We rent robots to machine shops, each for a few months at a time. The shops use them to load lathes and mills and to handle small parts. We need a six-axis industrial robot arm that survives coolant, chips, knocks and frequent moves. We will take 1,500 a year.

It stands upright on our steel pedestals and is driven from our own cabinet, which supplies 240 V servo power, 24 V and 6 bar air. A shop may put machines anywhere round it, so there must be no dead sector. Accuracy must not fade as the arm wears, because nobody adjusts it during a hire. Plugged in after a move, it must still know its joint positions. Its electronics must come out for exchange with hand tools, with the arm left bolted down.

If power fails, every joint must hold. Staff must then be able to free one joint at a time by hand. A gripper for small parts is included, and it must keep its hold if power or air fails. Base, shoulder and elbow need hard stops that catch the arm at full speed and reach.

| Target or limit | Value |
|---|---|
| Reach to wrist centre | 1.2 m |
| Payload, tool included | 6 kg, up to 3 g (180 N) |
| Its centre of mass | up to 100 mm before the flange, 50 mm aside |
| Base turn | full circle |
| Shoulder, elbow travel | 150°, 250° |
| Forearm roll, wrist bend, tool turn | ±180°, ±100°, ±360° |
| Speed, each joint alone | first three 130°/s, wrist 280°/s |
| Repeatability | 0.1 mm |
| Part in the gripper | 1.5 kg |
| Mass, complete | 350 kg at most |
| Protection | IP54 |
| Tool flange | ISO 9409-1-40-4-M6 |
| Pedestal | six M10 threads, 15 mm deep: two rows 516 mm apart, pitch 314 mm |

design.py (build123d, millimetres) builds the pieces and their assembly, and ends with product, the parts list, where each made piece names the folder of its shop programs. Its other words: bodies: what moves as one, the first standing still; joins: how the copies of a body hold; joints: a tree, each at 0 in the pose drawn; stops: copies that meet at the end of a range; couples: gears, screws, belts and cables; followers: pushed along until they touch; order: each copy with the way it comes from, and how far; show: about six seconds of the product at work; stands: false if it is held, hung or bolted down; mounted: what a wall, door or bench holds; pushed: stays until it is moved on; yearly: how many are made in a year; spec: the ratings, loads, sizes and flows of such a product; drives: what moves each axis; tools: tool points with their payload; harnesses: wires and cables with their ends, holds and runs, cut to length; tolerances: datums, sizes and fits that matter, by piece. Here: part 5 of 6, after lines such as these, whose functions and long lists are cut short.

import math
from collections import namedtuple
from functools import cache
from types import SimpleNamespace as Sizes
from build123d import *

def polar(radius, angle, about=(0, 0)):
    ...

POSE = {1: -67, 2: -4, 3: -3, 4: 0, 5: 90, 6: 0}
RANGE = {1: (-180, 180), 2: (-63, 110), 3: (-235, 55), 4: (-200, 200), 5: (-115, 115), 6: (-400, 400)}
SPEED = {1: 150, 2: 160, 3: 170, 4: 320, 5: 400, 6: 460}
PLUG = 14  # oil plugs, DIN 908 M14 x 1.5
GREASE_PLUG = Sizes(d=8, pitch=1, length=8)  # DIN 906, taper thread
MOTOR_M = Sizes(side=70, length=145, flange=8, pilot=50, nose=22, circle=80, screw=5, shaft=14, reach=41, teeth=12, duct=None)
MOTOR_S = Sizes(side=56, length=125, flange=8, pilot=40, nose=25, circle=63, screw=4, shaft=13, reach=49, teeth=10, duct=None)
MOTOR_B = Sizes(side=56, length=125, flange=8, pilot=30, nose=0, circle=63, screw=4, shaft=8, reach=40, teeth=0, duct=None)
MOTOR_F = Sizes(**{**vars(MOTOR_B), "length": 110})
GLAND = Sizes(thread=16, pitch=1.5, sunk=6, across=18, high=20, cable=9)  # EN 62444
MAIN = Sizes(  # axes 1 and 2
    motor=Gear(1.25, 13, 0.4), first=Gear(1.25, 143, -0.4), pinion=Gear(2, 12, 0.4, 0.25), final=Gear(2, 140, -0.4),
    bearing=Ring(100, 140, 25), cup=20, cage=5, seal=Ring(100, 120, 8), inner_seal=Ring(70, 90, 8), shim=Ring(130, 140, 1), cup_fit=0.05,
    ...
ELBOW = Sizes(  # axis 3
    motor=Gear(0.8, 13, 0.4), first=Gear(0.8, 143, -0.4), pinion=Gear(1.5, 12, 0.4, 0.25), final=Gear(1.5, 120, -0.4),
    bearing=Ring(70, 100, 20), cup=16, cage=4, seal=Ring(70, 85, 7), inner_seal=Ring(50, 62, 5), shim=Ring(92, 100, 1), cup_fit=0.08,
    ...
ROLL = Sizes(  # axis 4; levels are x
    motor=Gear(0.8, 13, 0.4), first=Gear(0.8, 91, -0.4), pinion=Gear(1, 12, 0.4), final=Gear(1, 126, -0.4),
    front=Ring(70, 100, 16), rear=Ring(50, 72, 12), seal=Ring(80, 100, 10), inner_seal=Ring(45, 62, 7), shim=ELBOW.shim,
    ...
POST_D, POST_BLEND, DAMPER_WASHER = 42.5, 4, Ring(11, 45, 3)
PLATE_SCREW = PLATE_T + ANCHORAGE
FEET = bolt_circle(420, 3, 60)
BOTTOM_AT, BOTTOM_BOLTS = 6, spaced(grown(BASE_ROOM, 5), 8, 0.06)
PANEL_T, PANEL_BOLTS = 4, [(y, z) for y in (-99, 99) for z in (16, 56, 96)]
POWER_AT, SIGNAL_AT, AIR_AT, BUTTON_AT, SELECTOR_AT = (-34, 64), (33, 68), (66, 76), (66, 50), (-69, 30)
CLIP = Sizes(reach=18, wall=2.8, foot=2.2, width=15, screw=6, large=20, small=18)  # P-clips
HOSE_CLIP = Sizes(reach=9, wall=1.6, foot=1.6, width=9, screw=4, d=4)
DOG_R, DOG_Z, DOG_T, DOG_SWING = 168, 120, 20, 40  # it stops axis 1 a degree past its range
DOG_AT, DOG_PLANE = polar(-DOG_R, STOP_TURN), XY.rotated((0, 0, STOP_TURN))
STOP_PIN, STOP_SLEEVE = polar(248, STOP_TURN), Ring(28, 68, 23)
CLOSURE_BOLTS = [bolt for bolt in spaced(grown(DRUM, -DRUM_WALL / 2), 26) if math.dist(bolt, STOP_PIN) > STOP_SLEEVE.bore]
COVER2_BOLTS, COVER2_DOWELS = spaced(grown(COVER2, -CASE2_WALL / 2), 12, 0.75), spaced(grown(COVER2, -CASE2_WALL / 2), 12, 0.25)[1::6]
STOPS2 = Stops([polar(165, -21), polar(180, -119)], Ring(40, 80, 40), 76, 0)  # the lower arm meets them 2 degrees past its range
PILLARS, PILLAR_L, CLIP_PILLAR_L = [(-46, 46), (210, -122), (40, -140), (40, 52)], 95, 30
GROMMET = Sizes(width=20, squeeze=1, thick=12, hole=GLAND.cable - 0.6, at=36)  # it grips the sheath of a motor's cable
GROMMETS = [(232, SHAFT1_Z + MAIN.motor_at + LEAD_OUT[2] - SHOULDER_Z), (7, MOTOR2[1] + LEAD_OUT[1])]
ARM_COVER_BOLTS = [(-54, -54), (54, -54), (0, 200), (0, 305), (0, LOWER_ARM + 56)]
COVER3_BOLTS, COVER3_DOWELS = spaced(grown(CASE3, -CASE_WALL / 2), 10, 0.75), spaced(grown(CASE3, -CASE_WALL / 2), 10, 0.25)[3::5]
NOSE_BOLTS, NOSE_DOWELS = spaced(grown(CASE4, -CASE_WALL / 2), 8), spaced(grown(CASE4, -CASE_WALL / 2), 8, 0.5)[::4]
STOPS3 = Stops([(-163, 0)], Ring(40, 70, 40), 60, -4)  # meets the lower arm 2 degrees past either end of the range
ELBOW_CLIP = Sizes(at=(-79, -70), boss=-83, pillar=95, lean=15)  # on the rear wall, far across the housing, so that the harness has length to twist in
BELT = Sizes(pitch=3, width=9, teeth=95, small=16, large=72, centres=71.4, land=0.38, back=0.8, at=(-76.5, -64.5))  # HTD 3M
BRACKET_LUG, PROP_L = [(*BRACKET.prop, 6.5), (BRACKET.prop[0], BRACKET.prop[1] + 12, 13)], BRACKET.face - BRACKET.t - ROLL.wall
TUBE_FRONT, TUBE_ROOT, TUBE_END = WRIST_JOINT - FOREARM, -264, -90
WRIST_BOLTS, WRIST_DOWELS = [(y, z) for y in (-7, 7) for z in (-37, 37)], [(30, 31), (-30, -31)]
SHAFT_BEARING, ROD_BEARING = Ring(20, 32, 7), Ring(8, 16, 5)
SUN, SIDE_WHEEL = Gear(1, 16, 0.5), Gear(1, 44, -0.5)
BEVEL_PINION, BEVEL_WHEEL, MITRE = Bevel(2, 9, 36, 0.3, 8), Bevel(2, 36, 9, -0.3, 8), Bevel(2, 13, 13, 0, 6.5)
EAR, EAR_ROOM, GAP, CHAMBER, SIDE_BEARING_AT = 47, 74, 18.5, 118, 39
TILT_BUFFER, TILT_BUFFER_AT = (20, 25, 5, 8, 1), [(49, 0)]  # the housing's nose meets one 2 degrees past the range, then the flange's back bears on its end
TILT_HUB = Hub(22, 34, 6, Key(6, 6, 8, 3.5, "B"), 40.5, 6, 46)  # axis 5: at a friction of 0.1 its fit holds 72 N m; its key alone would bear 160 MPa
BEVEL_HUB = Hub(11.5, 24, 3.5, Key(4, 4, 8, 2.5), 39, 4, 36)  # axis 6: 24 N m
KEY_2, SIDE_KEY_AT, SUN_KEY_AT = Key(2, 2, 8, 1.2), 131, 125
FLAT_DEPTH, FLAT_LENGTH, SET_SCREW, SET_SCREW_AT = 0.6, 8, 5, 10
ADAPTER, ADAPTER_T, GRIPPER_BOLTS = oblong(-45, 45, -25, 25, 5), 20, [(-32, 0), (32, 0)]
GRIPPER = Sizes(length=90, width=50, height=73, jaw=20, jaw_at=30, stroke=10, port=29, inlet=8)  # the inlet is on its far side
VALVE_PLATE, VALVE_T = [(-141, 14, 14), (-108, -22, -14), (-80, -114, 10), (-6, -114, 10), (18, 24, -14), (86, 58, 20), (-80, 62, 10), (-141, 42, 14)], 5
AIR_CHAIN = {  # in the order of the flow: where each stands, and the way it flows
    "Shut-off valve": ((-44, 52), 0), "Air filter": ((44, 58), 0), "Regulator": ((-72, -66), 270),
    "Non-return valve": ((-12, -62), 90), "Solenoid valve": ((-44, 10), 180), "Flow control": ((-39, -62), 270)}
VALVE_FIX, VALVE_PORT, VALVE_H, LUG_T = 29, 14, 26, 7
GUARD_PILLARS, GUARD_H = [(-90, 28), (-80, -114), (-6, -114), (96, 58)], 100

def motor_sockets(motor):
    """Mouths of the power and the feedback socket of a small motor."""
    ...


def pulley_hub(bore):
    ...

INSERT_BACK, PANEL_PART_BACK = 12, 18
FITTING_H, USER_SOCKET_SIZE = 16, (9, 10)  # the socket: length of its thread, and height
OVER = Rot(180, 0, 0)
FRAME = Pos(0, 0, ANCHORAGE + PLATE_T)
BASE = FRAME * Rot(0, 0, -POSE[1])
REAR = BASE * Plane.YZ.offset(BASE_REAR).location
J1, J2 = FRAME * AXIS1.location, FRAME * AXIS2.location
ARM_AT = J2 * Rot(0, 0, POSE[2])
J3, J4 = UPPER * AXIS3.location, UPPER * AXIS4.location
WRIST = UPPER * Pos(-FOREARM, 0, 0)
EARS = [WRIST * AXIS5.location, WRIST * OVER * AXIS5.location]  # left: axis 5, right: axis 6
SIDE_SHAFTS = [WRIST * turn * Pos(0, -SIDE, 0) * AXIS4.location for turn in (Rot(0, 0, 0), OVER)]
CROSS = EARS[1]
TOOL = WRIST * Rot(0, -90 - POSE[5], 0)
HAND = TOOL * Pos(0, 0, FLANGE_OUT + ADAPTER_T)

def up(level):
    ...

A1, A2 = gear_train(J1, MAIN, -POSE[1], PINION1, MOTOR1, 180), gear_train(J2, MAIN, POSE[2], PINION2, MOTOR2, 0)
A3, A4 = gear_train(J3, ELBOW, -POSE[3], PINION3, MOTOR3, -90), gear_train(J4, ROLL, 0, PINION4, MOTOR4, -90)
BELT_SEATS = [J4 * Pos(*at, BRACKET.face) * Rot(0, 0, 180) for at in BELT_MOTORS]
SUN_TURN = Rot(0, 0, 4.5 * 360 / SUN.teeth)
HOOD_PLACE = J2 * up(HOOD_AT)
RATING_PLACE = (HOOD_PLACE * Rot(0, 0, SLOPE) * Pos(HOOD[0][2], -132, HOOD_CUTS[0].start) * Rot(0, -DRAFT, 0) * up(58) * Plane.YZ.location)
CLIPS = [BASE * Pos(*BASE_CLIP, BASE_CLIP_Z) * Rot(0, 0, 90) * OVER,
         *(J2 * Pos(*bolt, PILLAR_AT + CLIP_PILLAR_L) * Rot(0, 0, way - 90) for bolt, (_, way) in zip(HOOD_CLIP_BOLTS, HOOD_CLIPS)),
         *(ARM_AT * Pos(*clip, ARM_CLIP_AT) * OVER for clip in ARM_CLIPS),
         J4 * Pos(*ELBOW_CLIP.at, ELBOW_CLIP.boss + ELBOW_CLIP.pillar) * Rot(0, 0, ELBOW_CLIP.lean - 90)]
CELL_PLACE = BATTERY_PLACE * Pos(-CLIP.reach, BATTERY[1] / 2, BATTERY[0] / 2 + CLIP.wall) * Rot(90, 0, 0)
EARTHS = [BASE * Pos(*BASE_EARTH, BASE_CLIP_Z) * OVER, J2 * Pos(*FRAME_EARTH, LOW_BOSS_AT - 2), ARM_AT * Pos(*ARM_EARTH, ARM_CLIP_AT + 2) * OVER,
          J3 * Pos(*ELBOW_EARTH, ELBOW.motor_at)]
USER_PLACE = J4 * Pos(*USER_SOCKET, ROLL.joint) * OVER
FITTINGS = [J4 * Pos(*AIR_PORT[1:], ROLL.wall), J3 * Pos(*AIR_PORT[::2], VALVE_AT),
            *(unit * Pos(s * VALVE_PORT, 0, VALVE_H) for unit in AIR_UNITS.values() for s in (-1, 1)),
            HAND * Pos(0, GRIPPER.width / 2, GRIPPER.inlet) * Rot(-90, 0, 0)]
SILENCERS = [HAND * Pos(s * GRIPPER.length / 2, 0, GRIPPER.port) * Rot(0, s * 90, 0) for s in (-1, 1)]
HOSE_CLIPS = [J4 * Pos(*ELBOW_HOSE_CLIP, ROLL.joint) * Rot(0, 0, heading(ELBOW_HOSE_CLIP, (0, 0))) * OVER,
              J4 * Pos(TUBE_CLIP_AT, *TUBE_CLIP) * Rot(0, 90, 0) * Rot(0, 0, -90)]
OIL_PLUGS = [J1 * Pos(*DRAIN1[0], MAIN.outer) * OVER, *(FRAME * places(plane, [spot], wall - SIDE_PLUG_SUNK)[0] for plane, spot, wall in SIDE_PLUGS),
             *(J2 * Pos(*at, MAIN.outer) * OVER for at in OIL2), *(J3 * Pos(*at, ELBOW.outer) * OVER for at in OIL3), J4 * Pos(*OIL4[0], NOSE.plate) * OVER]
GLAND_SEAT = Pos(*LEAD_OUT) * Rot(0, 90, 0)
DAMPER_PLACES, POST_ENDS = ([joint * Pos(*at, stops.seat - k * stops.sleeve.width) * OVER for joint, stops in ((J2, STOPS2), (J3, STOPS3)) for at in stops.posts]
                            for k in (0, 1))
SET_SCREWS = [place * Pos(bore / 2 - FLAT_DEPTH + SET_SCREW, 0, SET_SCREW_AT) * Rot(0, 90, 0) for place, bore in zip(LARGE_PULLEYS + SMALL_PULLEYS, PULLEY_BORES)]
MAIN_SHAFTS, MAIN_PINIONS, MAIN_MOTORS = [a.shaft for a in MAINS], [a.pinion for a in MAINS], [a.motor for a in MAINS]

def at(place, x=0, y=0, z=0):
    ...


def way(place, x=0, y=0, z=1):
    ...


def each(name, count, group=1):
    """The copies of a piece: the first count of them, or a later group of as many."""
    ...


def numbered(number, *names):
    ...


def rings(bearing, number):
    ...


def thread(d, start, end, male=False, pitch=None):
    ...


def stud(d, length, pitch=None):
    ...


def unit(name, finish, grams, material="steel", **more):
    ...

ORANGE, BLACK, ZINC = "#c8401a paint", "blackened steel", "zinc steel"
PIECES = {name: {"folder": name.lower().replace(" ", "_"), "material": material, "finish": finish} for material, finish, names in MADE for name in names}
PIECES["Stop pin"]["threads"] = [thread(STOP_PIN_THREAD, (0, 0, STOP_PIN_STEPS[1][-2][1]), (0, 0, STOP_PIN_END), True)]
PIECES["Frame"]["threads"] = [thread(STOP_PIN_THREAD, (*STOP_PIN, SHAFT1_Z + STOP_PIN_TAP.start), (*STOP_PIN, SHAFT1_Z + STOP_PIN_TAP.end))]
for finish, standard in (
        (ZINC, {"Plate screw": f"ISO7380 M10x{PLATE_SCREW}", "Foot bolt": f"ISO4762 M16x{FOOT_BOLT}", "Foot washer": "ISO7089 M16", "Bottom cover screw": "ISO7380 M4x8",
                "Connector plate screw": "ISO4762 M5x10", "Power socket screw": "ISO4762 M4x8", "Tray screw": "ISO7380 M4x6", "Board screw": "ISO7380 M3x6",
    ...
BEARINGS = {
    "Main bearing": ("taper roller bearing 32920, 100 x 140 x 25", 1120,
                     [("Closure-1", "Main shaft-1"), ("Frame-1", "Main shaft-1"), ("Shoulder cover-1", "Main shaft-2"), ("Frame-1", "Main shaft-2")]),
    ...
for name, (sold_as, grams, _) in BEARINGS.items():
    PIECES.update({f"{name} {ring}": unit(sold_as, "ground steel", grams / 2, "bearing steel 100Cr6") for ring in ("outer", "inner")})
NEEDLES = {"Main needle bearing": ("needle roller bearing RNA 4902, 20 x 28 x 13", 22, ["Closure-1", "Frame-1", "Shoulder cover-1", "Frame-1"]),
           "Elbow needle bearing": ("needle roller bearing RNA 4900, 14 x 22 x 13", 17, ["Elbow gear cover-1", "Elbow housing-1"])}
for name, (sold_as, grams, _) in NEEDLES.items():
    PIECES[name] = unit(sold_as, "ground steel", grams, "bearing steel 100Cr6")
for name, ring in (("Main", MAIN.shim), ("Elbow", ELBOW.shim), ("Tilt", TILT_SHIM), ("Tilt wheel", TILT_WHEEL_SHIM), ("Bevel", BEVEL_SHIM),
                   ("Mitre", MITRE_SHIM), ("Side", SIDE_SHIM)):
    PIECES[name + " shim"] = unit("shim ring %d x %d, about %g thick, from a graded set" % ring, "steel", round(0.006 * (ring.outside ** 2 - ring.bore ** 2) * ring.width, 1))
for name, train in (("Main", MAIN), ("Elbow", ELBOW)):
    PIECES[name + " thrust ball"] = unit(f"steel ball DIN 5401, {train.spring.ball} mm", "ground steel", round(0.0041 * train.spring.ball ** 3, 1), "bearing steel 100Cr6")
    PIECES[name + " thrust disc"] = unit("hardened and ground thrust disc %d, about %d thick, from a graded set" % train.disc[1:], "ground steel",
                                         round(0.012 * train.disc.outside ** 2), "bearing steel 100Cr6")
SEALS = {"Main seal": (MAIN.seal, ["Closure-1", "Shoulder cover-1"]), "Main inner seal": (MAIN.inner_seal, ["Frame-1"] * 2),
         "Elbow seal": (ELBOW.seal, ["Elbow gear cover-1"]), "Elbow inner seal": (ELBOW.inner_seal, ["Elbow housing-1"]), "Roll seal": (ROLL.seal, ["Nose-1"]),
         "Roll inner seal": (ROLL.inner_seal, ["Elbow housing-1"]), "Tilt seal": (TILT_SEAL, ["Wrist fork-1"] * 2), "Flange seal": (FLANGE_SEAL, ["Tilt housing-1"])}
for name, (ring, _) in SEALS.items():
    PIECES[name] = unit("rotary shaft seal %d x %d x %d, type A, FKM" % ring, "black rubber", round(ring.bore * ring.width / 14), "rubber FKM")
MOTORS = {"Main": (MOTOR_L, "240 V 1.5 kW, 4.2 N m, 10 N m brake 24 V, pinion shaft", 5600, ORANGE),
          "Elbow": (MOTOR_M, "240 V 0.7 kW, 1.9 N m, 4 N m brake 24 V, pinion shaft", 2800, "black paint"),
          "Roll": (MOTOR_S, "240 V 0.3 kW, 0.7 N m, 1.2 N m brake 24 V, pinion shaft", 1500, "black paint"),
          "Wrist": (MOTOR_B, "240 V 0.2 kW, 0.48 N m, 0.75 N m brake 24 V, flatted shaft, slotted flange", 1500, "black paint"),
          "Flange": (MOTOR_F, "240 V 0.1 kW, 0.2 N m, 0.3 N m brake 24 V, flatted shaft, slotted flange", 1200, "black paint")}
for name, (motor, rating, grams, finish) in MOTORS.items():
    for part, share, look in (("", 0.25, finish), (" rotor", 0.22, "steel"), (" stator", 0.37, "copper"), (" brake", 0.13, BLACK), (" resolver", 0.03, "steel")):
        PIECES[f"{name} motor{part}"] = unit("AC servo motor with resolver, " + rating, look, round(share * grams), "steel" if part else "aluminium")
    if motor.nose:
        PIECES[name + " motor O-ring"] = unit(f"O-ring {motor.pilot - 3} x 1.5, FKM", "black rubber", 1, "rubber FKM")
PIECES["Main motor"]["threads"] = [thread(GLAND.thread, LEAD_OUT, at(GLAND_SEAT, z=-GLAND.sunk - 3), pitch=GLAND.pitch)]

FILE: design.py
for name, key in (("Main", MAIN.key), ("Elbow", ELBOW.key), ("Roll", ROLL.key), ("Roll wheel", ROLL.wheel_key), ("Centre gear", KEY_2),
                  ("Side", ROLL.key), ("Tilt wheel", TILT_HUB.key), ("Bevel", BEVEL_HUB.key)):
    PIECES[name + " key"] = unit("parallel key DIN 6885 %s %d x %d x %d" % (key.form, *key[:3]), "steel", round(0.007 * math.prod(key[:3]), 1))
for name, teeth, bore in (("Motor", BELT.small, MOTOR_B.shaft), ("Outer", BELT.large, SHAFT_BEARING.bore), ("Inner", BELT.large, ROD_BEARING.bore)):
    PIECES[name + " pulley"] = unit(f"timing pulley HTD 3M, {teeth} teeth, 9 mm belt, bore {bore}" + ", flanged" * (teeth == BELT.small),
                                    "aluminium", round(teeth ** 2 / 50 + 3), "aluminium",
                                    threads=[thread(4, (pulley_hub(bore) / 2, 0, SET_SCREW_AT), (bore / 2, 0, SET_SCREW_AT))])
for name, nut, sold_as, d, finish in (("Signal socket", "Signal socket nut", "circular panel socket M17, 8 poles", 20, "nickel"),
                                      ("Air union", "Air union nut", "bulkhead push-in union, 6 mm", 12, "nickel"),
                                      ("Brake release button", "Button nut", "panel push button 16 mm with guard collar, 24 V 5 A", 16, "black plastic"),
                                      ("Brake selector", "Selector nut", "sealed rotary switch, 1 pole, 6 ways, break before make, 24 V 2 A, with knob", 12, "black plastic")):
    PIECES[name] = unit(sold_as, finish, 2 * d, "brass", threads=stud(d, PANEL_PART_BACK, 1))
    PIECES[nut] = unit(f"panel nut M{d} x 1", "nickel", d / 6, "brass", threads=[thread(d, (0, 0, 0), (0, 0, 3), pitch=1)])
for name, d, length, male in (("Board standoff", 3, 8, 6), ("Clip pillar", 6, CLIP_PILLAR_L, 8), ("Elbow clip pillar", 6, ELBOW_CLIP.pillar, 8),
                              ("Cover pillar", 6, PILLAR_L, 8), ("Bracket pillar", 5, PROP_L, 8), ("Guard pillar", 6, GUARD_H, VALVE_T)):
    PIECES[name] = unit(f"male-female hexagon standoff M{d} x {length} + {male}", ZINC, round(d * d * length / 55),
                        threads=stud(d, male) + [thread(d, (0, 0, length), (0, 0, length - 2 * d))])
AIR_PORTS = [thread(6, (x, 0, VALVE_H), (x, 0, VALVE_H - 7)) for x in (-VALVE_PORT, VALVE_PORT, 0)]
GRIPPER_NAME = "pneumatic parallel gripper with single-acting cylinder, spring-closed with at least 300 N, opened by air at 6 bar, 10 mm a jaw"
for name, sold_as in (("Shut-off valve", "3/2 hand slide valve"), ("Non-return valve", "non-return valve"), ("Flow control", "one-way flow control valve"),
                      ("Solenoid valve", "3/2 solenoid valve 24 V 2 W, normally closed, with lead")):  # it vents without current, and the gripper's spring keeps the hold
    PIECES[name] = unit(f"pneumatic {sold_as}, M6 ports", "black plastic", 90, "aluminium", threads=AIR_PORTS[:2])
PIECES.update({
    "Guide sleeve": unit("guide sleeve 17 x 22 x 14", "ground steel", 17),
    "Tilt wheel washer": unit("shaft end washer 6.4 x 30 x 2", BLACK, 10.5),
    "Bevel washer": unit("shaft end washer 4.3 x 15 x 1.2", BLACK, 1.5), "Mitre washer": unit("shaft end washer 4.3 x 12 x 1", BLACK, 0.8),
    "Power socket": unit("heavy-duty panel connector size 10B, 42 poles 10 A and leading earth contact", "grey paint", 160, "aluminium"),
    "User socket": unit("sealed panel socket M8, 3 poles, with solder cups", "nickel", 8, "brass", threads=stud(8, USER_SOCKET_SIZE[0])),
    "Battery": unit("primary lithium battery, two ER17335 cells end to end, 7.2 V 2.1 Ah, with leads and PTC protection", "blue plastic", 38),
    "Hose clip": unit(f"P-clip {HOSE_CLIP.d} mm, rubber-lined steel, M4", "black rubber", 3),
    "Large clip": unit(f"P-clip {CLIP.large} mm, rubber-lined steel, M6", "black rubber", 14),
    "Small clip": unit(f"P-clip {CLIP.small} mm, rubber-lined steel, M6", "black rubber", 12),
    "Oil plug": unit("magnetic screw plug DIN 908 M14 x 1.5 with seal", BLACK, 18, threads=stud(PLUG, 12)),
    "Breather": unit("breather plug M14 x 1.5 with seal, splash baffle and sintered filter", ORANGE, 16, "brass", threads=stud(PLUG, 7)),
    "Grease plug": unit("socket screw plug DIN 906 M8 x 1, taper thread with sealant", BLACK, 2.5, threads=stud(GREASE_PLUG.d, GREASE_PLUG.length, GREASE_PLUG.pitch)),
    "Motor gland": unit("cable gland M16 x 1.5 for 5 to 10 mm, IP68, with screen contact", ORANGE, 22, "brass", threads=stud(GLAND.thread, GLAND.sunk, GLAND.pitch)),
    "Level plug": unit("hexagon screw plug DIN 909 M14 x 1.5, taper thread", ZINC, 16, threads=stud(PLUG, 8)),
    "Damper": unit("polyurethane sleeve %d x %d x %d, 90 Shore A" % STOPS2.sleeve, "black rubber", 180, "TPU"),
    "Elbow damper": unit("polyurethane sleeve %d x %d x %d, 80 Shore A" % STOPS3.sleeve, "black rubber", 122, "TPU"),
    "Stop damper": unit("polyurethane sleeve %d x %d x %d, 95 Shore A" % STOP_SLEEVE, "black rubber", 84, "TPU"),
    "Tilt buffer": unit("polyurethane buffer %d x %d with M%d stud" % TILT_BUFFER[:3], "black rubber", 10, "TPU", threads=stud(*TILT_BUFFER[2:4])),
    "Damper washer": unit("large washer %d x %d x %d" % DAMPER_WASHER, BLACK, 35),
    "Buffer": unit("rubber buffer 22 x 34 with M6 stud", "black rubber", 22, "rubber", threads=stud(6, 12)),
    "Edge bush": unit(f"push-in nylon cable bush for a {MAIN.bore} hole", "black plastic", 10, "PA6"),
    "Grommet": unit(f"slit cable entry grommet 20 x 46 for one {GLAND.cable} mm cable, IP54", "black rubber", 11, "rubber"),
    "Cap": unit("barbed rubber hole plug 50", ORANGE, 18, "rubber"), "End cap": unit("sealing cap 28 x 6", "black rubber", 4, "rubber NBR"),
    "Roll circlip": unit("shaft circlip DIN 471 60 x 2, groove 57 x 2.15", BLACK, 13, "spring steel"),
    "Shaft circlip": unit("shaft circlip DIN 471 20 x 1.2, groove 19 x 1.3", BLACK, 1.3, "spring steel"),
    "Belt": unit(f"timing belt HTD 3M, 9 wide, endless, {BELT.teeth} teeth", "black rubber", 6, "rubber", flexible=True),
    "Gripper": unit(GRIPPER_NAME, "#6e7072 paint", 750, "aluminium", threads=[
        *(thread(6, (*bolt, 0), (*bolt, 12)) for bolt in GRIPPER_BOLTS), thread(6, (0, GRIPPER.width / 2, GRIPPER.inlet), (0, GRIPPER.width / 2 - 7, GRIPPER.inlet)),
        *(thread(6, (s * GRIPPER.length / 2, 0, GRIPPER.port), (s * (GRIPPER.length / 2 - 7), 0, GRIPPER.port)) for s in (-1, 1))]),
    "Gripper jaw": unit(GRIPPER_NAME, "#55575a paint", 90),
    "Regulator": unit("miniature pressure regulator, M6 ports", "black plastic", 90, "aluminium", threads=AIR_PORTS),
    "Gauge": unit("pressure gauge 20 mm, 10 bar, back entry", "chrome", 20, "brass", threads=stud(6, 5)),
    "Air filter": unit("in-line air filter, M6 ports", "#1c1c66 plastic", 50, "PC", threads=AIR_PORTS[:2]),
    "Fitting": unit("push-in fitting M6, 6 mm hose", "nickel", 6, "brass", threads=stud(6, 5)),
    "Small fitting": unit("push-in fitting M6, 4 mm hose", "nickel", 4, "brass", threads=stud(6, 5)),
    "Silencer": unit("sintered silencer M6, for the vents of the gripper's spring room", "#55575a paint", 6, "brass", threads=stud(6, 5))})


def motor_parts(size, k):
    return [f"{size} motor{part}-{k}" for part in ("", " stator", " brake", " resolver")]


def mounted_motor(size, k):
    return motor_parts(size, k) + each(size + " motor screw", 4, k) + [f"{size} motor O-ring-{k}"] * bool(MOTORS[size][0].nose)


def shaft_parts(size, train, k):
    return (numbered(k, size + " shaft", size + " wheel", size + " cable guide") + each(size + " wheel screw", len(train.wheel_bolts), k)
            + each(size + " shaft screw", len(train.end_bolts), k))


# Axes 1 to 4: name of the set of pieces, its copy, sizes, places, the link that carries the gears, and +1 if the final wheel turns with the joint.
SPUR_AXES = {1: ("Main", 1, MAIN, A1, "frame", -1), 2: ("Main", 2, MAIN, A2, "frame", 1), 3: ("Elbow", 1, ELBOW, A3, "elbow", -1), 4: ("Roll", 1, ROLL, A4, "elbow", 1)}
BODIES = {
    "base": ["Base-1", *shaft_parts("Main", MAIN, 1)],
    "stop dog": ["Stop dog-1"],
    "frame": [*numbered(1, "Frame", "Closure", "Shoulder cover", "Stop pin", "Stop damper", "Cable cover", "Cable cover gasket", "Foot gasket", "Cap", "Rating plate"),
              "Small clip-1", *each("Closure screw", len(CLOSURE_BOLTS)), *each("Shoulder cover screw", len(COVER2_BOLTS)), *each("Dowel 6", 4),
              *each("Main shim", 2), *each("Main thrust disc", 2), *each("Damper washer", 2), "Earth screw-2", "Level plug-1", "Breather-1", *each("Motor gland", 2),
              *mounted_motor("Main", 1), *mounted_motor("Main", 2), *each("Oil plug", 5), *each("Damper", 2), *each("Damper screw", 2), *each("Cover pillar", len(PILLARS)),
              *each("Cable cover screw", len(PILLARS)), *each("Grommet", 2), *each("Clip pillar", 2), "Large clip-2", "Clip screw-2", "Clip screw-3"],
    "lower arm": [*numbered(1, "Lower arm", "Arm cover", "Arm cover gasket", "Buffer"), "Cap-2", "Earth screw-3",
                  *each("Arm cover screw", len(ARM_COVER_BOLTS)), *shaft_parts("Main", MAIN, 2),
                  *shaft_parts("Elbow", ELBOW, 1), "Dowel 6-6", "Dowel 5-7", "Small clip-2", "Small clip-3", "Clip screw-4", "Clip screw-5"],
    "elbow": [*numbered(1, "Elbow housing", "Elbow gear cover", "Elbow cover", "Elbow cover gasket", "Elbow seam gasket", "Nose", "Motor bracket", "Valve plate",
                        *AIR_CHAIN, "Gauge", "User socket", "Small fitting", "Hose clip", "Hose clip screw", "Elbow thrust disc", "Bracket pillar", "Bracket pillar screw"),
              *each("Elbow gear cover screw", len(COVER3_BOLTS)), *each("Dowel 5", 4), *each("Nose screw", len(NOSE_BOLTS)), *each("Elbow shim", 2),
              *each("Elbow cover screw", 4), *each("Bracket screw", 2), *mounted_motor("Elbow", 1), *mounted_motor("Roll", 1), *mounted_motor("Wrist", 1),
              *mounted_motor("Flange", 1), *each("Belt", 2), *each("Oil plug", 8)[5:], *numbered(1, "Elbow damper", "Elbow clip pillar"), *numbered(3, "Damper washer", "Damper screw"),
              "Small clip-4", "Clip screw-6", "Earth screw-4", *each("Valve plate screw", 2), *each("Valve screw", 12), *each("Fitting", 13),
              "Valve guard-1", *each("Guard pillar", 4), *each("Guard screw", 4)],
    "forearm": [*numbered(1, "Forearm", "Roll spacer", "Roll wheel", "Roll wheel key", "Roll circlip", "Wrist fork"), "Dowel 5-5", "Dowel 5-6", *each("Wrist screw", 4),
                *each("Side spacer", 2), *each("Keeper screw", 4), *each("Tilt shim", 2), *each("Wrist cover", 2), *each("Wrist cover screw", 12),
                *each("Tilt buffer", 2), *each("Grease plug", 2), *numbered(1, "Front seal sleeve", "Rear seal sleeve"), *numbered(2, "Hose clip", "Hose clip screw")],
    "tilt": [*numbered(1, "Tilt housing", "Drive trunnion", "Hollow trunnion", "Tilt wheel shim", "Tilt wheel", "Tilt wheel key", "Tilt wheel washer", "Tilt wheel screw"),
             "End cap-1", *each("Trunnion screw", 8), *each("Dowel 3", 2), *each("Grease plug", 2, 2)],
    "flange": [*numbered(1, "Tool flange", "Flange spacer", "Gripper adapter", "Gripper", "Mitre washer", "Mitre screw"), "Dowel 6-7",
               *numbered(2, "Mitre gear", "Mitre shim", "Small fitting"), *each("Adapter screw", 4), *each("Gripper screw", 2), *each("Silencer", 2)],
    "jaw 1": ["Gripper jaw-1"], "jaw 2": ["Gripper jaw-2"],
    "drive shaft 5": numbered(1, "Outer drive shaft", "Outer pulley", "Set screw", "Shaft circlip"),
    "drive shaft 6": numbered(1, "Inner drive shaft", "Inner pulley", "Centre gear", "Centre gear key") + ["Set screw-2"],
    "cross shaft": numbered(1, "Cross shaft", "Mitre shim", "Mitre gear", "Bevel shim", "Bevel wheel", "Bevel key", "Bevel washer", "Bevel screw")}
SPRUNG = {1: ["Backlash spring-1", "Main thrust ball-1"], 2: ["Backlash spring-2", "Main thrust ball-2"], 3: ["Elbow backlash spring-1", "Elbow thrust ball-1"], 4: []}
BELT_DRIVES = {1: "Wrist", 2: "Flange"}
for axis, (size, k, *_) in SPUR_AXES.items():
    BODIES[f"pinion shaft {axis}"] = numbered(k, size + " pinion shaft", size + " first wheel", size + " key") + SPRUNG[axis]
    BODIES[f"rotor {axis}"] = [f"{size} motor rotor-{k}"]
for k in (1, 2):
    BODIES[f"side shaft {k + 4}"] = numbered(k, "Side shaft", "Side shim", "Side wheel", "Side key")
    BODIES[f"rotor {k + 4}"] = [f"{BELT_DRIVES[k]} motor rotor-1", f"Motor pulley-{k}", f"Set screw-{k + 2}"]

SEATED = [(ring, seat) for name, (*_, seats) in BEARINGS.items() for k, pair in enumerate(seats) for ring, seat in zip(rings(name, k + 1), pair)]
SEATED += [(f"{name}-{k + 1}", seat) for name, (*_, seats) in (SEALS | NEEDLES).items() for k, seat in enumerate(seats)]
for copy, seat in SEATED:
    next(body for body in BODIES.values() if seat in body).append(copy)
# Rings that are a push fit (H7 or g6), and are held against a shoulder.
PUSHED = (*(name + " outer" for name in BEARINGS if name not in ("Main bearing", "Elbow bearing")), "Rod bearing inner", "Shaft bearing inner-2")
JOINS = [[a, b, "press"] for a, b in [
    *(pair for pair in SEATED if not pair[0].startswith(PUSHED)),
    *(numbered(k, size + " first wheel", size + " pinion shaft") for size, k, *_ in SPUR_AXES.values()),
    *zip(each("Dowel 6", 7), ["Frame-1"] * 4 + ["Main shaft-1", "Main shaft-2", "Tool flange-1"]),
    *zip(each("Dowel 5", 7), ["Elbow housing-1"] * 4 + ["Forearm-1"] * 2 + ["Elbow shaft-1"]),
    *((dowel, "Tilt housing-1") for dowel in each("Dowel 3", 2)),
    ("Roll wheel-1", "Forearm-1"), ("Centre gear-1", "Inner drive shaft-1"), *zip(each("Side wheel", 2), each("Side shaft", 2)),
    ("Tilt wheel-1", "Drive trunnion-1"), ("Bevel wheel-1", "Cross shaft-1"), ("Mitre gear-1", "Cross shaft-1"), ("Mitre gear-2", "Tool flange-1"),
    ("End cap-1", "Tilt housing-1"), ("Stop dog pin-1", "Base-1"), ("Edge bush-1", "Base-1"),
    ("Front seal sleeve-1", "Forearm-1"), ("Rear seal sleeve-1", "Forearm-1")]]
JOINS += [[a, b, "glue"] for a, b in [
    *(pair for pair in SEATED if pair[0].startswith(("Rod bearing outer", "Cross bearing outer"))), ("Stop damper-1", "Stop pin-1"),
    *((disc, "Frame-1") for disc in each("Main thrust disc", 2)), ("Elbow thrust disc-1", "Elbow housing-1"),
    ("Rating plate-1", "Cable cover-1"), ("Hatch gasket-1", "Base-1"),
    ("Cable cover gasket-1", "Frame-1"), ("Foot gasket-1", "Frame-1"),
    ("Arm cover gasket-1", "Lower arm-1"), ("Elbow cover gasket-1", "Elbow housing-1"), ("Elbow seam gasket-1", "Elbow housing-1")]]
JOINS += [["Battery-1", "Small clip-5", "clamp"], ["Roll circlip-1", "Forearm-1", "snap"], ["Shaft circlip-1", "Outer drive shaft-1", "snap"],
          ["Cap-1", "Cable cover-1", "snap"], ["Cap-2", "Lower arm-1", "snap"]]


def hinge(name, on_body, moves, place, **more):
    return {"name": name, "type": "hinge", "on": on_body, "moves": moves, "at": at(place), "axis": way(place), **more}


def follows(follower, driver, ratio, *between):
    return {"follows": follower, "drive": driver, "ratio": ratio, "between": list(between)}


LINKS = ["base", "frame", "lower arm", "elbow", "forearm", "tilt", "flange"]
JOINTS = [hinge(f"axis {k}", LINKS[k - 1], LINKS[k], place, range=[limit - POSE[k] for limit in RANGE[k]]) for k, place in enumerate((J1, J2, J3, J4, EARS[0], TOOL), 1)]
JOINTS += [hinge("stop dog", "base", "stop dog", BASE * Pos(*DOG_AT, DOG_Z), range=[-DOG_SWING, DOG_SWING]), hinge("cross shaft", "tilt", "cross shaft", CROSS)]
JOINTS += [{"name": f"jaw {k}", "type": "slide", "on": "flange", "moves": f"jaw {k}", "at": at(HAND, 0, 0, GRIPPER.height),
            "axis": way(HAND, s, 0, 0), "range": [0, GRIPPER.stroke]}
           for k, s in ((1, 1), (2, -1))]
BEVEL_RATIO, SUN_RATIO = BEVEL_WHEEL.teeth / BEVEL_PINION.teeth, SIDE_WHEEL.teeth / SUN.teeth
COUPLES = [follows("cross shaft", "axis 6", -1, "Mitre gear-1", "Mitre gear-2")]
for axis, (size, k, train, where, link, sense) in SPUR_AXES.items():  # pinion shafts 1 to 3 also float along their hinges
    pinion, rotor = f"pinion shaft {axis}", f"rotor {axis}"
    JOINTS += [hinge(pinion, link, pinion, where.pinion * up(train.teeth[1])), hinge(rotor, link, rotor, where.rotor)]
    COUPLES += [follows(pinion, f"axis {axis}", -sense * train.final.teeth / train.pinion.teeth, *numbered(k, size + " pinion shaft", size + " wheel")),
                follows(rotor, pinion, -train.first.teeth / train.motor.teeth, *numbered(k, size + " motor rotor", size + " first wheel"))]
# The wrist is a differential: side shaft 6 turns with axis 5 as well, and both pulleys with axis 4; a couple names one driver
for k, driver, wheel, sun, pulley in ((1, "axis 5", "Tilt wheel-1", "Outer drive shaft-1", "Outer pulley-1"),
                                      (2, "cross shaft", "Bevel wheel-1", "Centre gear-1", "Inner pulley-1")):
    side, shaft, rotor = f"side shaft {k + 4}", f"drive shaft {k + 4}", f"rotor {k + 4}"
    JOINTS += [hinge(side, "forearm", side, SIDE_SHAFTS[k - 1] * up(CHAMBER)), hinge(shaft, "forearm", shaft, J4 * up(TUBE_END)),
               hinge(rotor, "elbow", rotor, BELT_SEATS[k - 1])]
    COUPLES += [follows(side, driver, -BEVEL_RATIO, f"Side shaft-{k}", wheel), follows(shaft, side, -SUN_RATIO, sun, f"Side wheel-{k}"),
                {"follows": rotor, "drive": shaft, "between": [f"Motor pulley-{k}", pulley], "belt": f"Belt-{k}"}]

# Torques at the joints: motor x ratio x 0.96 a stage; on axes 5 and 6 the controller holds them to what the wrist gears bear.
DRIVES = [{"joint": f"axis {axis}", "by": numbered(k, size + " motor", size + " motor rotor"), "rated": rated, "peak": peak, "speed": SPEED[axis], "brake": True}
          for axis, (size, k, rated, peak) in enumerate((("Main", 1, 495, 900), ("Main", 2, 495, 1200), ("Elbow", 1, 190, 420),
                                                         ("Roll", 1, 45, 90), ("Wrist", 1, 20, 35), ("Flange", 1, 6, 10)), 1)]
DRIVES[4]["with"], DRIVES[5]["with"] = "axis 4", "axis 5"  # motor 6 turns with axis 4 too
DRIVES += [{"joint": f"jaw {k}", "by": ["Gripper-1", f"Gripper jaw-{k}"], "rated": 150, "peak": 150, "speed": 100} for k in (1, 2)]  # one piston moves both


def put(copies, place=None, travel=0, x=0, y=0):
    """A step of the order: the copies come from the place's +z (from its -z if travel is negative), or from its x or y."""
    step = {"put": [copies] if isinstance(copies, str) else copies}
    if place is not None:
        step.update({"from": way(place, x, y, 0 if x or y else math.copysign(1, travel)), "travel": abs(travel)})
    return step


def group(name, *steps):
    return {"group": name, "steps": list(steps)}


def pinion_group(axis):
    size, k, _, where, *_ = SPUR_AXES[axis]
    ends = [(copies, 25) for copies in SPRUNG[axis]] or [(rings("Roll pinion bearing", 1), -15), (rings("Roll pinion bearing", 2), 25)]
    return group(f"pinion {axis}", put(f"{size} pinion shaft-{k}"), put(f"{size} key-{k}", where.pinion, 15, x=1), put(f"{size} first wheel-{k}", where.pinion, 45),
                 *(put(copies, where.pinion, travel) for copies, travel in ends))


def motor_steps(axis):
    size, k, _, where, *_ = SPUR_AXES[axis]
    gland = [put(f"Motor gland-{k}", where.motor * GLAND_SEAT, 30)] * (size == "Main")
    return [group(f"motor {axis}", put(motor_parts(size, k) + [f"{size} motor rotor-{k}"]), put(f"{size} motor O-ring-{k}", where.motor, -70), *gland),
            put(f"@motor {axis}", where.motor, 80), put(each(size + " motor screw", 4, k), where.motor, 200)]


def gear_case_steps(axis, cover, screws, dowels, end_dowel):
    """Taper bearings come apart: the cups are pressed into case and cover, and the cones onto the shaft, so that no press works through the rollers.
    The first wheel reaches in between final wheel and cone, so both shafts are lowered into the case together, in mesh."""
    size, k, train, where, *_ = SPUR_AXES[axis]
    joint, (cover_cup, cover_cone), (case_cup, case_cone) = where.joint, rings(size + " bearing", 2 * k - 1), rings(size + " bearing", 2 * k)
    return [put(f"{size} inner seal-{k}", joint, -120), put(case_cup, joint, -110), put(f"{size} thrust disc-{k}", joint, -110),
            put(f"{size} needle bearing-{2 * k}", joint, -100), pinion_group(axis),
            group(f"gears {axis}", put(f"{size} shaft-{k}"), put(f"{size} wheel-{k}", joint, -80), put(each(size + " wheel screw", len(train.wheel_bolts), k), joint, -80),
                  put(cover_cone, joint, -50), put(case_cone, joint, 50), put(end_dowel, joint, -15), put(f"@pinion {axis}", where.centres, 90, x=1)),
            put(f"@gears {axis}", joint, -130), put(dowels, joint, -15),
            group(f"cover {axis}", put(cover + "-1"), put(f"{size} seal-{k}", joint, 40), put([f"{size} shim-{k}", f"{size} needle bearing-{2 * k - 1}"], joint, 25),
                  put(cover_cup, joint, 25)),
            put(f"@cover {axis}", joint, -60), put(each(cover + " screw", screws), joint, -40), put(f"{size} cable guide-{k}", joint, -140), *motor_steps(axis)]


def damper_steps(k, sleeve):
    return [put(copy, DAMPER_PLACES[k - 1], 45) for copy in (sleeve, *numbered(k, "Damper washer", "Damper screw"))]


def clip_steps(k, clip, place):
    return [put(clip, place, 60), put(f"Clip screw-{k}", place, 60)]

def side_steps(k):
    shaft = SIDE_SHAFTS[k - 1]
    return [group(f"side {k}", put(f"Side shaft-{k}"), put(f"Side shim-{k}", shaft, 110), put(rings("Side bearing", 2 * k - 1), shaft, 110),
                  put(f"Side spacer-{k}", shaft, 110), put(rings("Side bearing", 2 * k), shaft, 40), put(f"Side key-{k}", shaft, 10, x=1)),
            put(f"@side {k}", shaft, 125), put(each("Keeper screw", 2, k), shaft, 45), put(f"Side wheel-{k}", shaft, 35)]


def ear_steps(k, *wheel_parts):
    return [put(copies, EARS[k - 1], 40)
            for copies in (each("Trunnion screw", 4, k), *numbered(1, *wheel_parts), *numbered(k, "Wrist cover", "Grease plug"), each("Wrist cover screw", 6, k))]


def belt_motor_steps(k):
    size = BELT_DRIVES[k]
    return [group(f"motor {k + 4}", put(motor_parts(size, 1) + [f"{size} motor rotor-1"]), put(f"Motor pulley-{k}", J4, -40),
                  put(f"Set screw-{k + 2}", SET_SCREWS[k + 1], 10)),
            put(f"@motor {k + 4}", J4, 60), put(each(size + " motor screw", 4), J4, 140)]


WRIST_STEPS = [
    put("Wrist fork-1"), put(rings("Rod bearing", 1), J4, 40), *side_steps(1), *side_steps(2),
    *(put(copies, ear, 35) for k, ear in enumerate(EARS, 1) for copies in numbered(k, "Tilt seal", "Tilt shim")),
    group("tilt", put("Tilt housing-1"), put(rings("Flange bearing", 2), TOOL, 20), put("Flange seal-1", TOOL, 10), put("Tool flange-1", TOOL, 50),
          put("Flange spacer-1", TOOL, -70), put(rings("Flange bearing", 1), TOOL, -55), put("Mitre shim-2", TOOL, -50),
          *(put(copy, TOOL, -50) for copy in ("Mitre gear-2", "Mitre washer-1", "Mitre screw-1")), put("End cap-1", TOOL, -15),
          put(each("Grease plug", 2, 2), TOOL, 20, x=-1)),
    put("@tilt", J4, -80),
    group("left trunnion", put("Drive trunnion-1"), put(rings("Rod bearing", 3), EARS[0], -10), put("Tilt wheel shim-1", EARS[0], 15),
          put("Tilt wheel key-1", EARS[0], 15), put(rings("Tilt bearing", 1), EARS[0], -25)),
    put("@left trunnion", EARS[0], 40), put(each("Dowel 3", 2), EARS[0], 40), *ear_steps(1, "Tilt wheel", "Tilt wheel washer", "Tilt wheel screw"),
    group("cross", put("Cross shaft-1"), put("Mitre shim-1", CROSS, -45), put("Mitre gear-1", CROSS, -45), put(rings("Cross bearing", 1), CROSS, 25)),
    group("right trunnion", put("Hollow trunnion-1"), put(rings("Tilt bearing", 2), EARS[1], -25), put("@cross", CROSS, -35), put("Bevel shim-1", CROSS, 15),
          put("Bevel key-1", CROSS, 25, x=1)),
    put("@right trunnion", CROSS, 75), *ear_steps(2, "Bevel wheel", "Bevel washer", "Bevel screw"),
    put("Tilt buffer-1", WRIST, 45), put("Tilt buffer-2", WRIST, -45)]
ELBOW_STEPS = [
    put("Elbow housing-1"), *gear_case_steps(3, "Elbow gear cover", len(COVER3_BOLTS), each("Dowel 5", 2), "Dowel 5-7"),
    put("Roll inner seal-1", J4, -80), put(each("Dowel 5", 2, 2), J4, -15),
    # The pinion's bearing and first wheel reach over the final wheel, so the two go onto the forearm in mesh, the circlip between them.
    pinion_group(4), group("gears 4", put("Roll wheel-1"), put("Roll circlip-1", J4, 10), put("@pinion 4", A4.centres, 50, x=1)),
    group("nose", put("Nose-1"), put("Roll seal-1", J4, -15), put("Elbow shim-2", J4, 95), put(rings("Roll front bearing", 1), J4, 95),
          put("Oil plug-8", J4, -20)),
    group("forearm", put("Forearm-1"), put("Front seal sleeve-1", J4, 180), put("Rear seal sleeve-1", J4, 15),
          put("@nose", J4, 180), put("Roll spacer-1", J4, 150), put("Roll wheel key-1", J4, 15, x=1), put("@gears 4", J4, 85),
          put(rings("Roll rear bearing", 1), J4, 40), put("Outer drive shaft-1", J4, -400), put(rings("Shaft bearing", 1), J4, -40), put("Shaft circlip-1", J4, -30),
          put(rings("Shaft bearing", 2), J4, 35), put(rings("Rod bearing", 2), J4, 10), put(each("Dowel 5", 2, 3), J4, -15)),
    put("@forearm", J4, -110), put(each("Nose screw", len(NOSE_BOLTS)), J4, -120),
    group("inner shaft", put("Inner drive shaft-1"), put("Centre gear key-1", J4 * SUN_TURN, 10, x=1), put("Centre gear-1", J4, -25)), put("@inner shaft", J4, -440),
    group("wrist", *WRIST_STEPS), put("@wrist", J4, -45),
    *({"put": [screw], "path": [way(J4, z=-32), way(J4, y=bolt[1], z=0)]} for screw, bolt in zip(each("Wrist screw", 4), WRIST_BOLTS)),
    put("Outer pulley-1", J4, 45), put("Set screw-1", SET_SCREWS[0], 30), put("Inner pulley-1", J4, 25), put("Set screw-2", SET_SCREWS[1], 30),
    put("Belt-1", J4, 35), put("Belt-2", J4, 25), *motor_steps(4), put("Fitting-1", J4, 20),
    put("Bracket pillar-1", J4, 20), put("Motor bracket-1", J3, 60), put(each("Bracket screw", 2), J3, 40), put("Bracket pillar screw-1", J4, 20),
    *belt_motor_steps(2), *belt_motor_steps(1),
    put("Elbow clip pillar-1", J4, 20), *damper_steps(3, "Elbow damper-1")]
PANEL_STEPS = [
    put("Connector plate-1"), put("Power socket-1", REAR, 20), put(each("Power socket screw", 4), REAR, 35),
    put(numbered(1, "Signal socket", "Air union", "Brake release button", "Brake selector"), REAR, 25),
    put(numbered(1, "Signal socket nut", "Air union nut", "Button nut", "Selector nut"), REAR, -20),
    put("Board tray-1", REAR, -20), put(each("Tray screw", 2), REAR, -15), put(each("Board standoff", 4), BASE, 15), put(each("Standoff nut", 4), BASE, -10),
    put("Measurement board-1", REAR, -40), put(each("Board screw", 4), BASE, 8), *clip_steps(7, "Small clip-5", BASE),
    put("Battery clip nut-1", BASE, -15), put("Battery-1", BASE, 60, y=1)]
ORDER = [
    put("Frame-1"), *gear_case_steps(1, "Closure", len(CLOSURE_BOLTS), each("Dowel 6", 2), "Dowel 6-5"),
    *gear_case_steps(2, "Shoulder cover", len(COVER2_BOLTS), each("Dowel 6", 2, 2), "Dowel 6-6"),
    *(put(plug, place, 20) for plug, place in zip(each("Oil plug", 5), OIL_PLUGS)), put("Breather-1", J1, 20), put("Stop pin-1", J1, -85), put("Stop damper-1", J1, -30),
    put("Level plug-1", FRAME, 20, x=-1), *damper_steps(1, "Damper-1"), *damper_steps(2, "Damper-2"),
    group("foot", put("Base-1"), put("Stop dog-1", BASE, 30), put("Stop dog pin-1", BASE, 50), put("Edge bush-1", BASE, -145), put("Hatch gasket-1", REAR, 20)),
    put("@foot", J1, -60), put(each("Main shaft screw", 10), J1, -150),
    put("Lower arm-1", J2, -60), put(each("Main shaft screw", 10, 2), J2, -100), put("Cap-2", J2, 20), put("Buffer-1", ARM_AT, 20, x=-1),
    group("upper arm", *ELBOW_STEPS), put("@upper arm", J3, 60), put(each("Elbow shaft screw", 10), J3, -100), put(["Oil plug-6", "Oil plug-7"], J3, -100),
    put(each("Cover pillar", len(PILLARS)) + each("Clip pillar", 2), J2, 20),
    put("Foot gasket-1", J1, 20), put("Cable cover gasket-1", J2, 130), put(each("Grommet", 2), J2, 40),
    group("panel", *PANEL_STEPS), put("@panel", REAR, 190), put(each("Connector plate screw", 6), REAR, 40),
    *(step for k, clip in enumerate(each("Large clip", 2) + each("Small clip", 4)) for step in clip_steps(k + 1, clip, CLIPS[k])),
    *(put(screw, place, 60) for screw, place in zip(each("Earth screw", 4), EARTHS)), put("User socket-1", J4, -20),
    put("Bottom cover-1", BASE, -20), put(each("Bottom cover screw", len(BOTTOM_BOLTS)), BASE, -20),
    put("Cable cover-1", J2, 130), put(each("Cable cover screw", len(PILLARS)) + ["Cap-1"], J2, 20), put("Rating plate-1", RATING_PLACE, 20),
    put("Arm cover gasket-1", J2, -30), put("Arm cover-1", J2, -30), put(each("Arm cover screw", len(ARM_COVER_BOLTS)), J2, -40),
    put("Elbow cover gasket-1", J3, 200),
    *({"put": [copy], "path": [way(J4, z=3), way(J3, z=220)]} for copy in ("Elbow seam gasket-1", "Elbow cover-1")), put(each("Elbow cover screw", 4), J3, 210),
    put(each("Guide sleeve", 2), BASE, -20), put("Mounting plate-1", BASE, -20),
    *({"put": [copy], "path": [way(BASE, z=55), way(BASE, *foot, 0)]} for k, foot in enumerate(FEET, 1) for copy in numbered(k, "Foot washer", "Foot bolt")),
    *(put(screw, BASE, PLATE_SCREW + 10) for screw in each("Plate screw", 6)),
    group("valves", put("Valve plate-1"), put(numbered(1, *AIR_CHAIN), J3, 20), put(each("Valve screw", 12), J3, 35),
          put(each("Fitting", 13)[2:] + ["Small fitting-1"], J3, 10), put("Gauge-1", J3, 25), put(each("Guard pillar", 4), J3, 20)),
    put("@valves", J3, 30), put(each("Valve plate screw", 2) + ["Fitting-2"], J3, 30),
    put("Dowel 6-7", TOOL, 15), put("Gripper adapter-1", TOOL, 20), put(each("Adapter screw", 4), TOOL, 35),
    put(["Gripper-1", *each("Gripper jaw", 2)], TOOL, 20), put(each("Gripper screw", 2), TOOL, -145),
    *(put(copy, place, 10) for copy, place in zip(each("Silencer", 2) + ["Small fitting-2"], SILENCERS + FITTINGS[-1:])),
    *(put(copy, place, 20) for k, place in enumerate(HOSE_CLIPS, 1) for copy in numbered(k, "Hose clip", "Hose clip screw")),
    put("Valve guard-1", J3, 20), put(each("Guard screw", 4), J3, 20)]

# Supply and signals. The drives, their fuses, the stop circuit and its two contactors are in the cabinet; its cables end at the connector plate.
#   motors 1 and 2   3 x 240 V from their drives, 4.5 A (11 A peak)   power socket 1-12, 0.75 mm2, each with its earth
#   motor 3          3 x 240 V from its drive, 2.4 A (6 A peak)       power socket 13-18, 0.5 mm2
#   motors 4 to 6    3 x 240 V from their drives, 1.1, 0.7 and 0.4 A  power socket 19-36, 0.5 mm2
#   six brakes       24 V, 0.5 A, each from a contact of its own      two of each motor's six pins
#   brake release    24 V service supply on pin 37, 0.5 A             through the button and the selector, to the one brake that is chosen
#   earth            the power socket's leading earth contact         2.5 mm2 from ring to ring: base, frame, lower arm, elbow housing
#   solenoid valve   24 V from an output of the cabinet, 0.1 A        power socket 40 and 41, user socket on the elbow housing
#   board            24 V, 0.1 A, fused on the board, and RS-422      signal socket 1-6 to J1; a fused 7.2 V battery on BT1 keeps the counts
#   resolvers and thermistors   the board's exciter and multiplexers  J3 and J4, four pairs to each motor in a screen, earthed at the board
#   air              6 bar                                            union, hose through axes 1 to 3, elbow housing, valves, hose to the gripper
LINK_NETS, RESOLVER_GROUPS = ["+24V", "GND", "SDO_P", "SDO_N", "SDI_N", "SDI_P"], {"J3": (1, 2, 3), "J4": (4, 5, 6)}
CORES = ["white", "brown", "green", "yellow", "grey", "pink", "blue", "red", "black"]
MOTOR_AMPS = {1: 4.5, 2: 4.5, 3: 2.4, 4: 1.1, 5: 0.7, 6: 0.4}
HOSE = {"kind": "black PU hose 6x4", "colour": "black", "d": 6, "from": "air in", "to": "air out"}


def feedback_nets(axis):
    """The four twisted pairs to a motor: resolver exciter, sine and cosine, and thermistor; and the drain wire of their screen."""
    return ["EXC_A" if axis < 4 else "EXC_B", "GND", f"SIN{axis}", "MID", f"COS{axis}", "MID", f"TEMP{axis}", "GND", "SCREEN"]


def end(copy, by, place, **more):
    return {"on": copy, "by": by, "at": at(place), "out": way(place), "row": way(place, 1, 0, 0), **more}


def behind_panel(spot, depth=PANEL_PART_BACK):
    return REAR * Pos(*spot, PANEL_T - depth) * OVER


def led(place, *points):
    return [at(place, *point) for point in points]


ENDS = {"power": end("Connector plate-1", "heavy-duty 42", behind_panel(POWER_AT, INSERT_BACK), drawn="Power socket-1", amps=10),
        "button": end("Brake release button-1", "solder", behind_panel(BUTTON_AT), pitch=6),
        "selector": end("Brake selector-1", "solder", behind_panel(SELECTOR_AT), pitch=1.6),
        "air in": end("Air union-1", "fitting", behind_panel(AIR_AT)), "air out": end("Fitting-1", "fitting", FITTINGS[0] * up(FITTING_H)),
        "user": end("User socket-1", "solder", USER_PLACE * up(-USER_SOCKET_SIZE[0]) * OVER, pitch=1.5, fitted_in_place=True),
        **{f"earth {k}": {"on": f"Earth screw-{k}", "by": "ring M5", "at": at(place), "out": way(place, *polar(1, turn), 0), "row": way(place), "after": f"Earth screw-{k}"}
           for k, (place, turn) in enumerate(zip(EARTHS, (150, 155, 120, 270)), 1)},
        **{ref: {"board": "Measurement board-1", "ref": ref} for ref in RESOLVER_GROUPS}}
MOTOR_PLUGS, KEYED = {"motor": "Mini-Fit 2x3", "resolver": "Micro-Fit 2x5"}, "by its numbered sleeve and the length of its branch"
# Motors 1 and 2 each have one sheathed cable, from a gland to a grommet. Its sheath ends under the cable cover, and its cores go on to two plug pairs,
# whose housings are put on once the gland is threaded.
PLUG_PAIRS = {"motor 1": J2 * Pos(174, -128, 178) * Rot(-90, 0, 0), "resolver 1": J2 * Pos(169, -128, 152) * Rot(-90, 0, 0),
              "motor 2": J2 * Pos(88, -166, 170) * Rot(0, 90, 0), "resolver 2": J2 * Pos(88, -166, 151) * Rot(0, 90, 0)}


def inline(name, place, mate):
    return {"by": MOTOR_PLUGS[name.split()[0]], "at": at(place), "out": way(place), "row": way(place, 1, 0, 0), "body": "frame", "mates": f"{mate}.{name}", "keyed": KEYED}


ENDS.update({name: inline(name, place, f"Motor lead {name[-1]}") for name, place in PLUG_PAIRS.items()})
for axis, (copy, motor, place) in enumerate((("Elbow motor-1", MOTOR_M, A3.motor), ("Roll motor-1", MOTOR_S, A4.motor),
                                             ("Wrist motor-1", MOTOR_B, BELT_SEATS[0]), ("Flange motor-1", MOTOR_F, BELT_SEATS[1])), 3):
    for (name, plug), mouth in zip(MOTOR_PLUGS.items(), motor_sockets(motor)):
        ENDS[f"{name} {axis}"] = end(copy, plug, place * mouth, keyed=KEYED)


def motor_wires(axis, source, first):
    """Phases, earth and brake, from the pins after first on one end to a motor's plug."""
    size, amps = "0.75 mm2 flex " if axis < 3 else "0.5 mm2 flex ", MOTOR_AMPS[axis]
    leads = [(f"U{axis}", size + "black", amps), (f"V{axis}", size + "brown", amps), (f"W{axis}", size + "grey", amps), ("PE", size + "green-yellow", 0),
             (f"BRAKE{axis}", "0.25 mm2 flex red", 0.5), ("BRAKE_0V", "0.25 mm2 flex blue", 0.5)]
    return [[net, f"{source}.{first + pin}", f"motor {axis}.{pin}", wire, load] for pin, (net, wire, load) in enumerate(leads, 1)]


def resolver_cable(axis, source, first):
    return {"kind": "9x0.08 screened robot cable, four twisted pairs and drain wire", "d": 4.2, "from": source, "to": f"resolver {axis}",
            "cores": [[net, str(first + pin), str(pin), CORES[pin - 1], 0.05] for pin, net in enumerate(feedback_nets(axis), 1)]}


WIRES = [["RELEASE", "power.37", "button.1", "0.25 mm2 flex orange", 0.5], ["PRESSED", "button.2", "selector.7", "0.25 mm2 flex red", 0.5],
         *([f"BRAKE{axis}", f"selector.{axis}", f"power.{6 * axis - 1}", "0.25 mm2 flex red", 0.5] for axis in MOTOR_AMPS),
         ["VALVE", "power.40", "user.1", "0.25 mm2 flex brown", 0.1], ["VALVE_0V", "power.41", "user.3", "0.25 mm2 flex blue", 0.1],
         *(["PE", f"earth {k}.1" if k else "power.PE", f"earth {k + 1}.1", "2.5 mm2 flex green-yellow", 0] for k in range(4)),
         *(wire for axis in MOTOR_AMPS for wire in motor_wires(axis, "power", 6 * axis - 6))]
CABLES = [resolver_cable(axis, ref, len(CORES) * k) for ref, axes in RESOLVER_GROUPS.items() for k, axis in enumerate(axes)]
HOLDS = {name: {"by": copy, "at": at(place, -CLIP.reach, 0, d / 2 + CLIP.wall), "along": way(place, 0, 1, 0)} for name, copy, d, place in zip(
    ("base", "frame", "shoulder", "arm foot", "arm head", "elbow"), each("Large clip", 2) + each("Small clip", 4), [CLIP.large] * 2 + [CLIP.small] * 4, CLIPS)}
HOLDS["panel"] = {"at": at(BASE, 312, -58, 68), "along": way(BASE, -0.87, -0.5, 0)}


def run(start, length, points, finish, cover=None):
    via = [start, length, *points, finish]
    return {"via": via, "cover": cover} if cover else via


SERVICE_LOOP = [(212, 88, 62), (162, 120, 52), (120, 102, 46), (156, 60, 50), (198, 36, 60), (178, 4, 70)]  # lets the connector plate come out with its tray
LEFT_LOOP, RIGHT_LOOP = (led(BASE, *((x, side * y, z) for x, y, z in SERVICE_LOOP)) for side in (-1, 1))
# The wires lie loose and greased where they twist, in the three hollow shafts, and the clips are closed with each axis in the middle of its range.
# The stretches along axes 1, 2 and 3 are 370, 260 and 350 long, which with the bends up to the clips keeps the twist under the 430 degrees a metre that the resolver cables bear.
FAN = (36, -60, 279)  # where the branches turn back behind the elbow's clip
RUNS = [
    run("power", 95, [], "panel"), run("selector", 95, led(BASE, (352, -72, 38)), "panel"), run("panel", 440, led(BASE, (280, -74, 68)) + LEFT_LOOP, "base", "ties"),
    run("button", 480, led(BASE, (320, 72, 56)) + RIGHT_LOOP, "base", "twisted"),
    run("air in", 470, led(BASE, (320, 76, 78)) + RIGHT_LOOP, "base"),
    run("J3", 390, led(BASE, (275, 45, 80)) + RIGHT_LOOP, "base", "ties"), run("J4", 400, led(BASE, (275, 20, 84)) + RIGHT_LOOP, "base", "ties"),
    run("base", 130, led(BASE, (80, 4, 68), (52, 24, 76)), "earth 1"), run("frame", 120, led(J2, (115, -60, 170), (124, -54, 136)), "earth 2"),
    run("arm foot", 165, led(ARM_AT, (-8, 110, -42), (-22, 60, -38), (-42, 56, -31)), "earth 3"), run("elbow", 285, led(J3, FAN, (84, -56, 250), (82, -46, 110)), "earth 4"),
    run("elbow", 365, led(J3, FAN, (70, -24, 278), (66, 14, 260), (40, 34, 256), (-20, 54, 246), (-90, 62, 236)), "user", "twisted"),
    run("base", 546, led(BASE, (46, 0, 66), (8, 0, 126), (0, 0, 260)), "frame"),
    run("frame", 140, led(J2, (122, -60, 186), (148, -54, 184), (173, -84, 178)), "motor 1", "braid"),
    run("frame", 165, led(J2, (118, -60, 176), (148, -46, 162), (170, -80, 152)), "resolver 1"),
    run("frame", 185, led(J2, (108, -62, 198), (98, -92, 204), (120, -146, 182)), "motor 2", "braid"),
    run("frame", 215, led(J2, (110, -54, 160), (110, -90, 134), (132, -148, 146)), "resolver 2"),
    run("frame", 72, [], "shoulder", "ties"),
    run("shoulder", 520, led(J2, (20, -12, 200), (-14, 6, 180), (0, 0, 115), (0, 0, 0)) + led(ARM_AT, (0, 22, -55), (0, 80, -60)), "arm foot"),
    run("arm foot", 198, [], "arm head", "ties"),
    run("arm head", 500, led(ARM_AT, (0, 410, -66), (0, 462, -66)) + led(J3, (0, 0, 5), (0, 0, 85), (10, -26, 170)), "elbow"),
    run("elbow", 175, led(J3, FAN, (62, -76, 270), (62, -86, 232)), "motor 3", "braid"),
    run("elbow", 210, led(J3, FAN, (72, -72, 266), (70, -86, 212)), "resolver 3"),
    run("elbow", 160, led(J3, FAN, (76, -36, 278), (86, -12, 252)), "motor 4", "braid"),
    run("elbow", 205, led(J3, FAN, (84, -42, 274), (98, -14, 232)), "resolver 4"),
    run("elbow", 200, led(J3, FAN, (72, -58, 256), (70, -36, 212)), "motor 5", "braid"),
    run("elbow", 235, led(J3, FAN, (80, -66, 262), (66, -44, 211)), "resolver 5"),
    run("elbow", 260, led(J3, FAN, (76, -54, 250), (66, -36, 160)), "motor 6", "braid"),
    run("elbow", 275, led(J3, FAN, (80, -58, 250), (50, -34, 156)), "resolver 6"),
    run("elbow", 290, led(J3, FAN, (66, -18, 278), (70, 16, 258), (30, 40, 251)), "air out")]
HARNESSES = [
    {"name": "Link", "after": "Battery-1", "runs": [["socket", 65, "J1"]],
     "ends": {"socket": end("Connector plate-1", "M17 8", behind_panel(SIGNAL_AT), drawn="Signal socket-1"), "J1": {"board": "Measurement board-1", "ref": "J1"}},
     "wires": [[net, f"socket.{pin}", f"J1.{pin}", "AWG24 " + CORES[pin - 1], 0.1] for pin, net in enumerate(LINK_NETS, 1)]},
    {"name": "Battery lead", "after": "Battery-1", "runs": [["cell", 60, "BT1"]],
     "ends": {"cell": end("Battery-1", "lead", CELL_PLACE * OVER), "BT1": {"board": "Measurement board-1", "ref": "BT1"}},
     "wires": [["VBAT", "cell.1", "BT1.1", "AWG24 red", 0.01], ["GND", "cell.2", "BT1.2", "AWG24 black", 0.01]]},
    {"name": "Arm", "after": "Clip screw-6", "ends": ENDS, "holds": HOLDS, "runs": RUNS, "wires": WIRES, "cables": CABLES + [HOSE]}]
for k, (motor, spot, inward, outside, inside) in enumerate(zip(MAIN_MOTORS, GROMMETS, (-1, 1), (26, 49), ((60, 64), (42, 43))), 1):
    plugs, gland, grommet = [f"{name} {k}" for name in MOTOR_PLUGS], motor * GLAND_SEAT, HOOD_PLACE * Pos(*spot, GROMMET.at) * Rot(0, 90 * inward, 0)
    wires, feedback = motor_wires(k, "sheath", 0), resolver_cable(k, "sheath", 6)
    cores = [(net, f"{wire.split()[-1]} {wire.split()[0]} mm2", amps) for net, _, _, wire, amps in wires]
    cores += [(net, colour + " 0.08 mm2", amps) for net, _, _, colour, amps in feedback["cores"]]
    cable = {"kind": "4x0.75 + 2x0.25 + 9x0.08 screened hybrid motor cable, PUR sheath, 600 V", "d": GLAND.cable, "from": "lead", "to": "sheath",
             "cores": [[net, str(pin), str(pin), colour, amps] for pin, (net, colour, amps) in enumerate(cores, 1)]}
    HARNESSES.append({"name": f"Motor lead {k}", "after": "Clip screw-6", "wires": wires, "cables": [cable, feedback],
                      "ends": {"lead": end(f"Main motor-{k}", "lead", gland * up(-GLAND.sunk - 3)),
                               "sheath": {"by": "strip", "at": at(grommet, z=32), "along": way(grommet), "body": "frame"},
                               **{name: inline(name, PLUG_PAIRS[name] * OVER, "Arm") | {"fitted_in_place": True} for name in plugs}},
                      "holds": {"gland": {"by": f"Motor gland-{k}", "at": at(gland, z=12), "along": way(gland)},
                                "grommet": {"by": f"Grommet-{k}", "at": at(grommet), "along": way(grommet)}},
                      "runs": [["lead", 21, "gland", outside, "grommet", 32, "sheath"], *(run("sheath", length, [], name) for name, length in zip(plugs, inside))]})
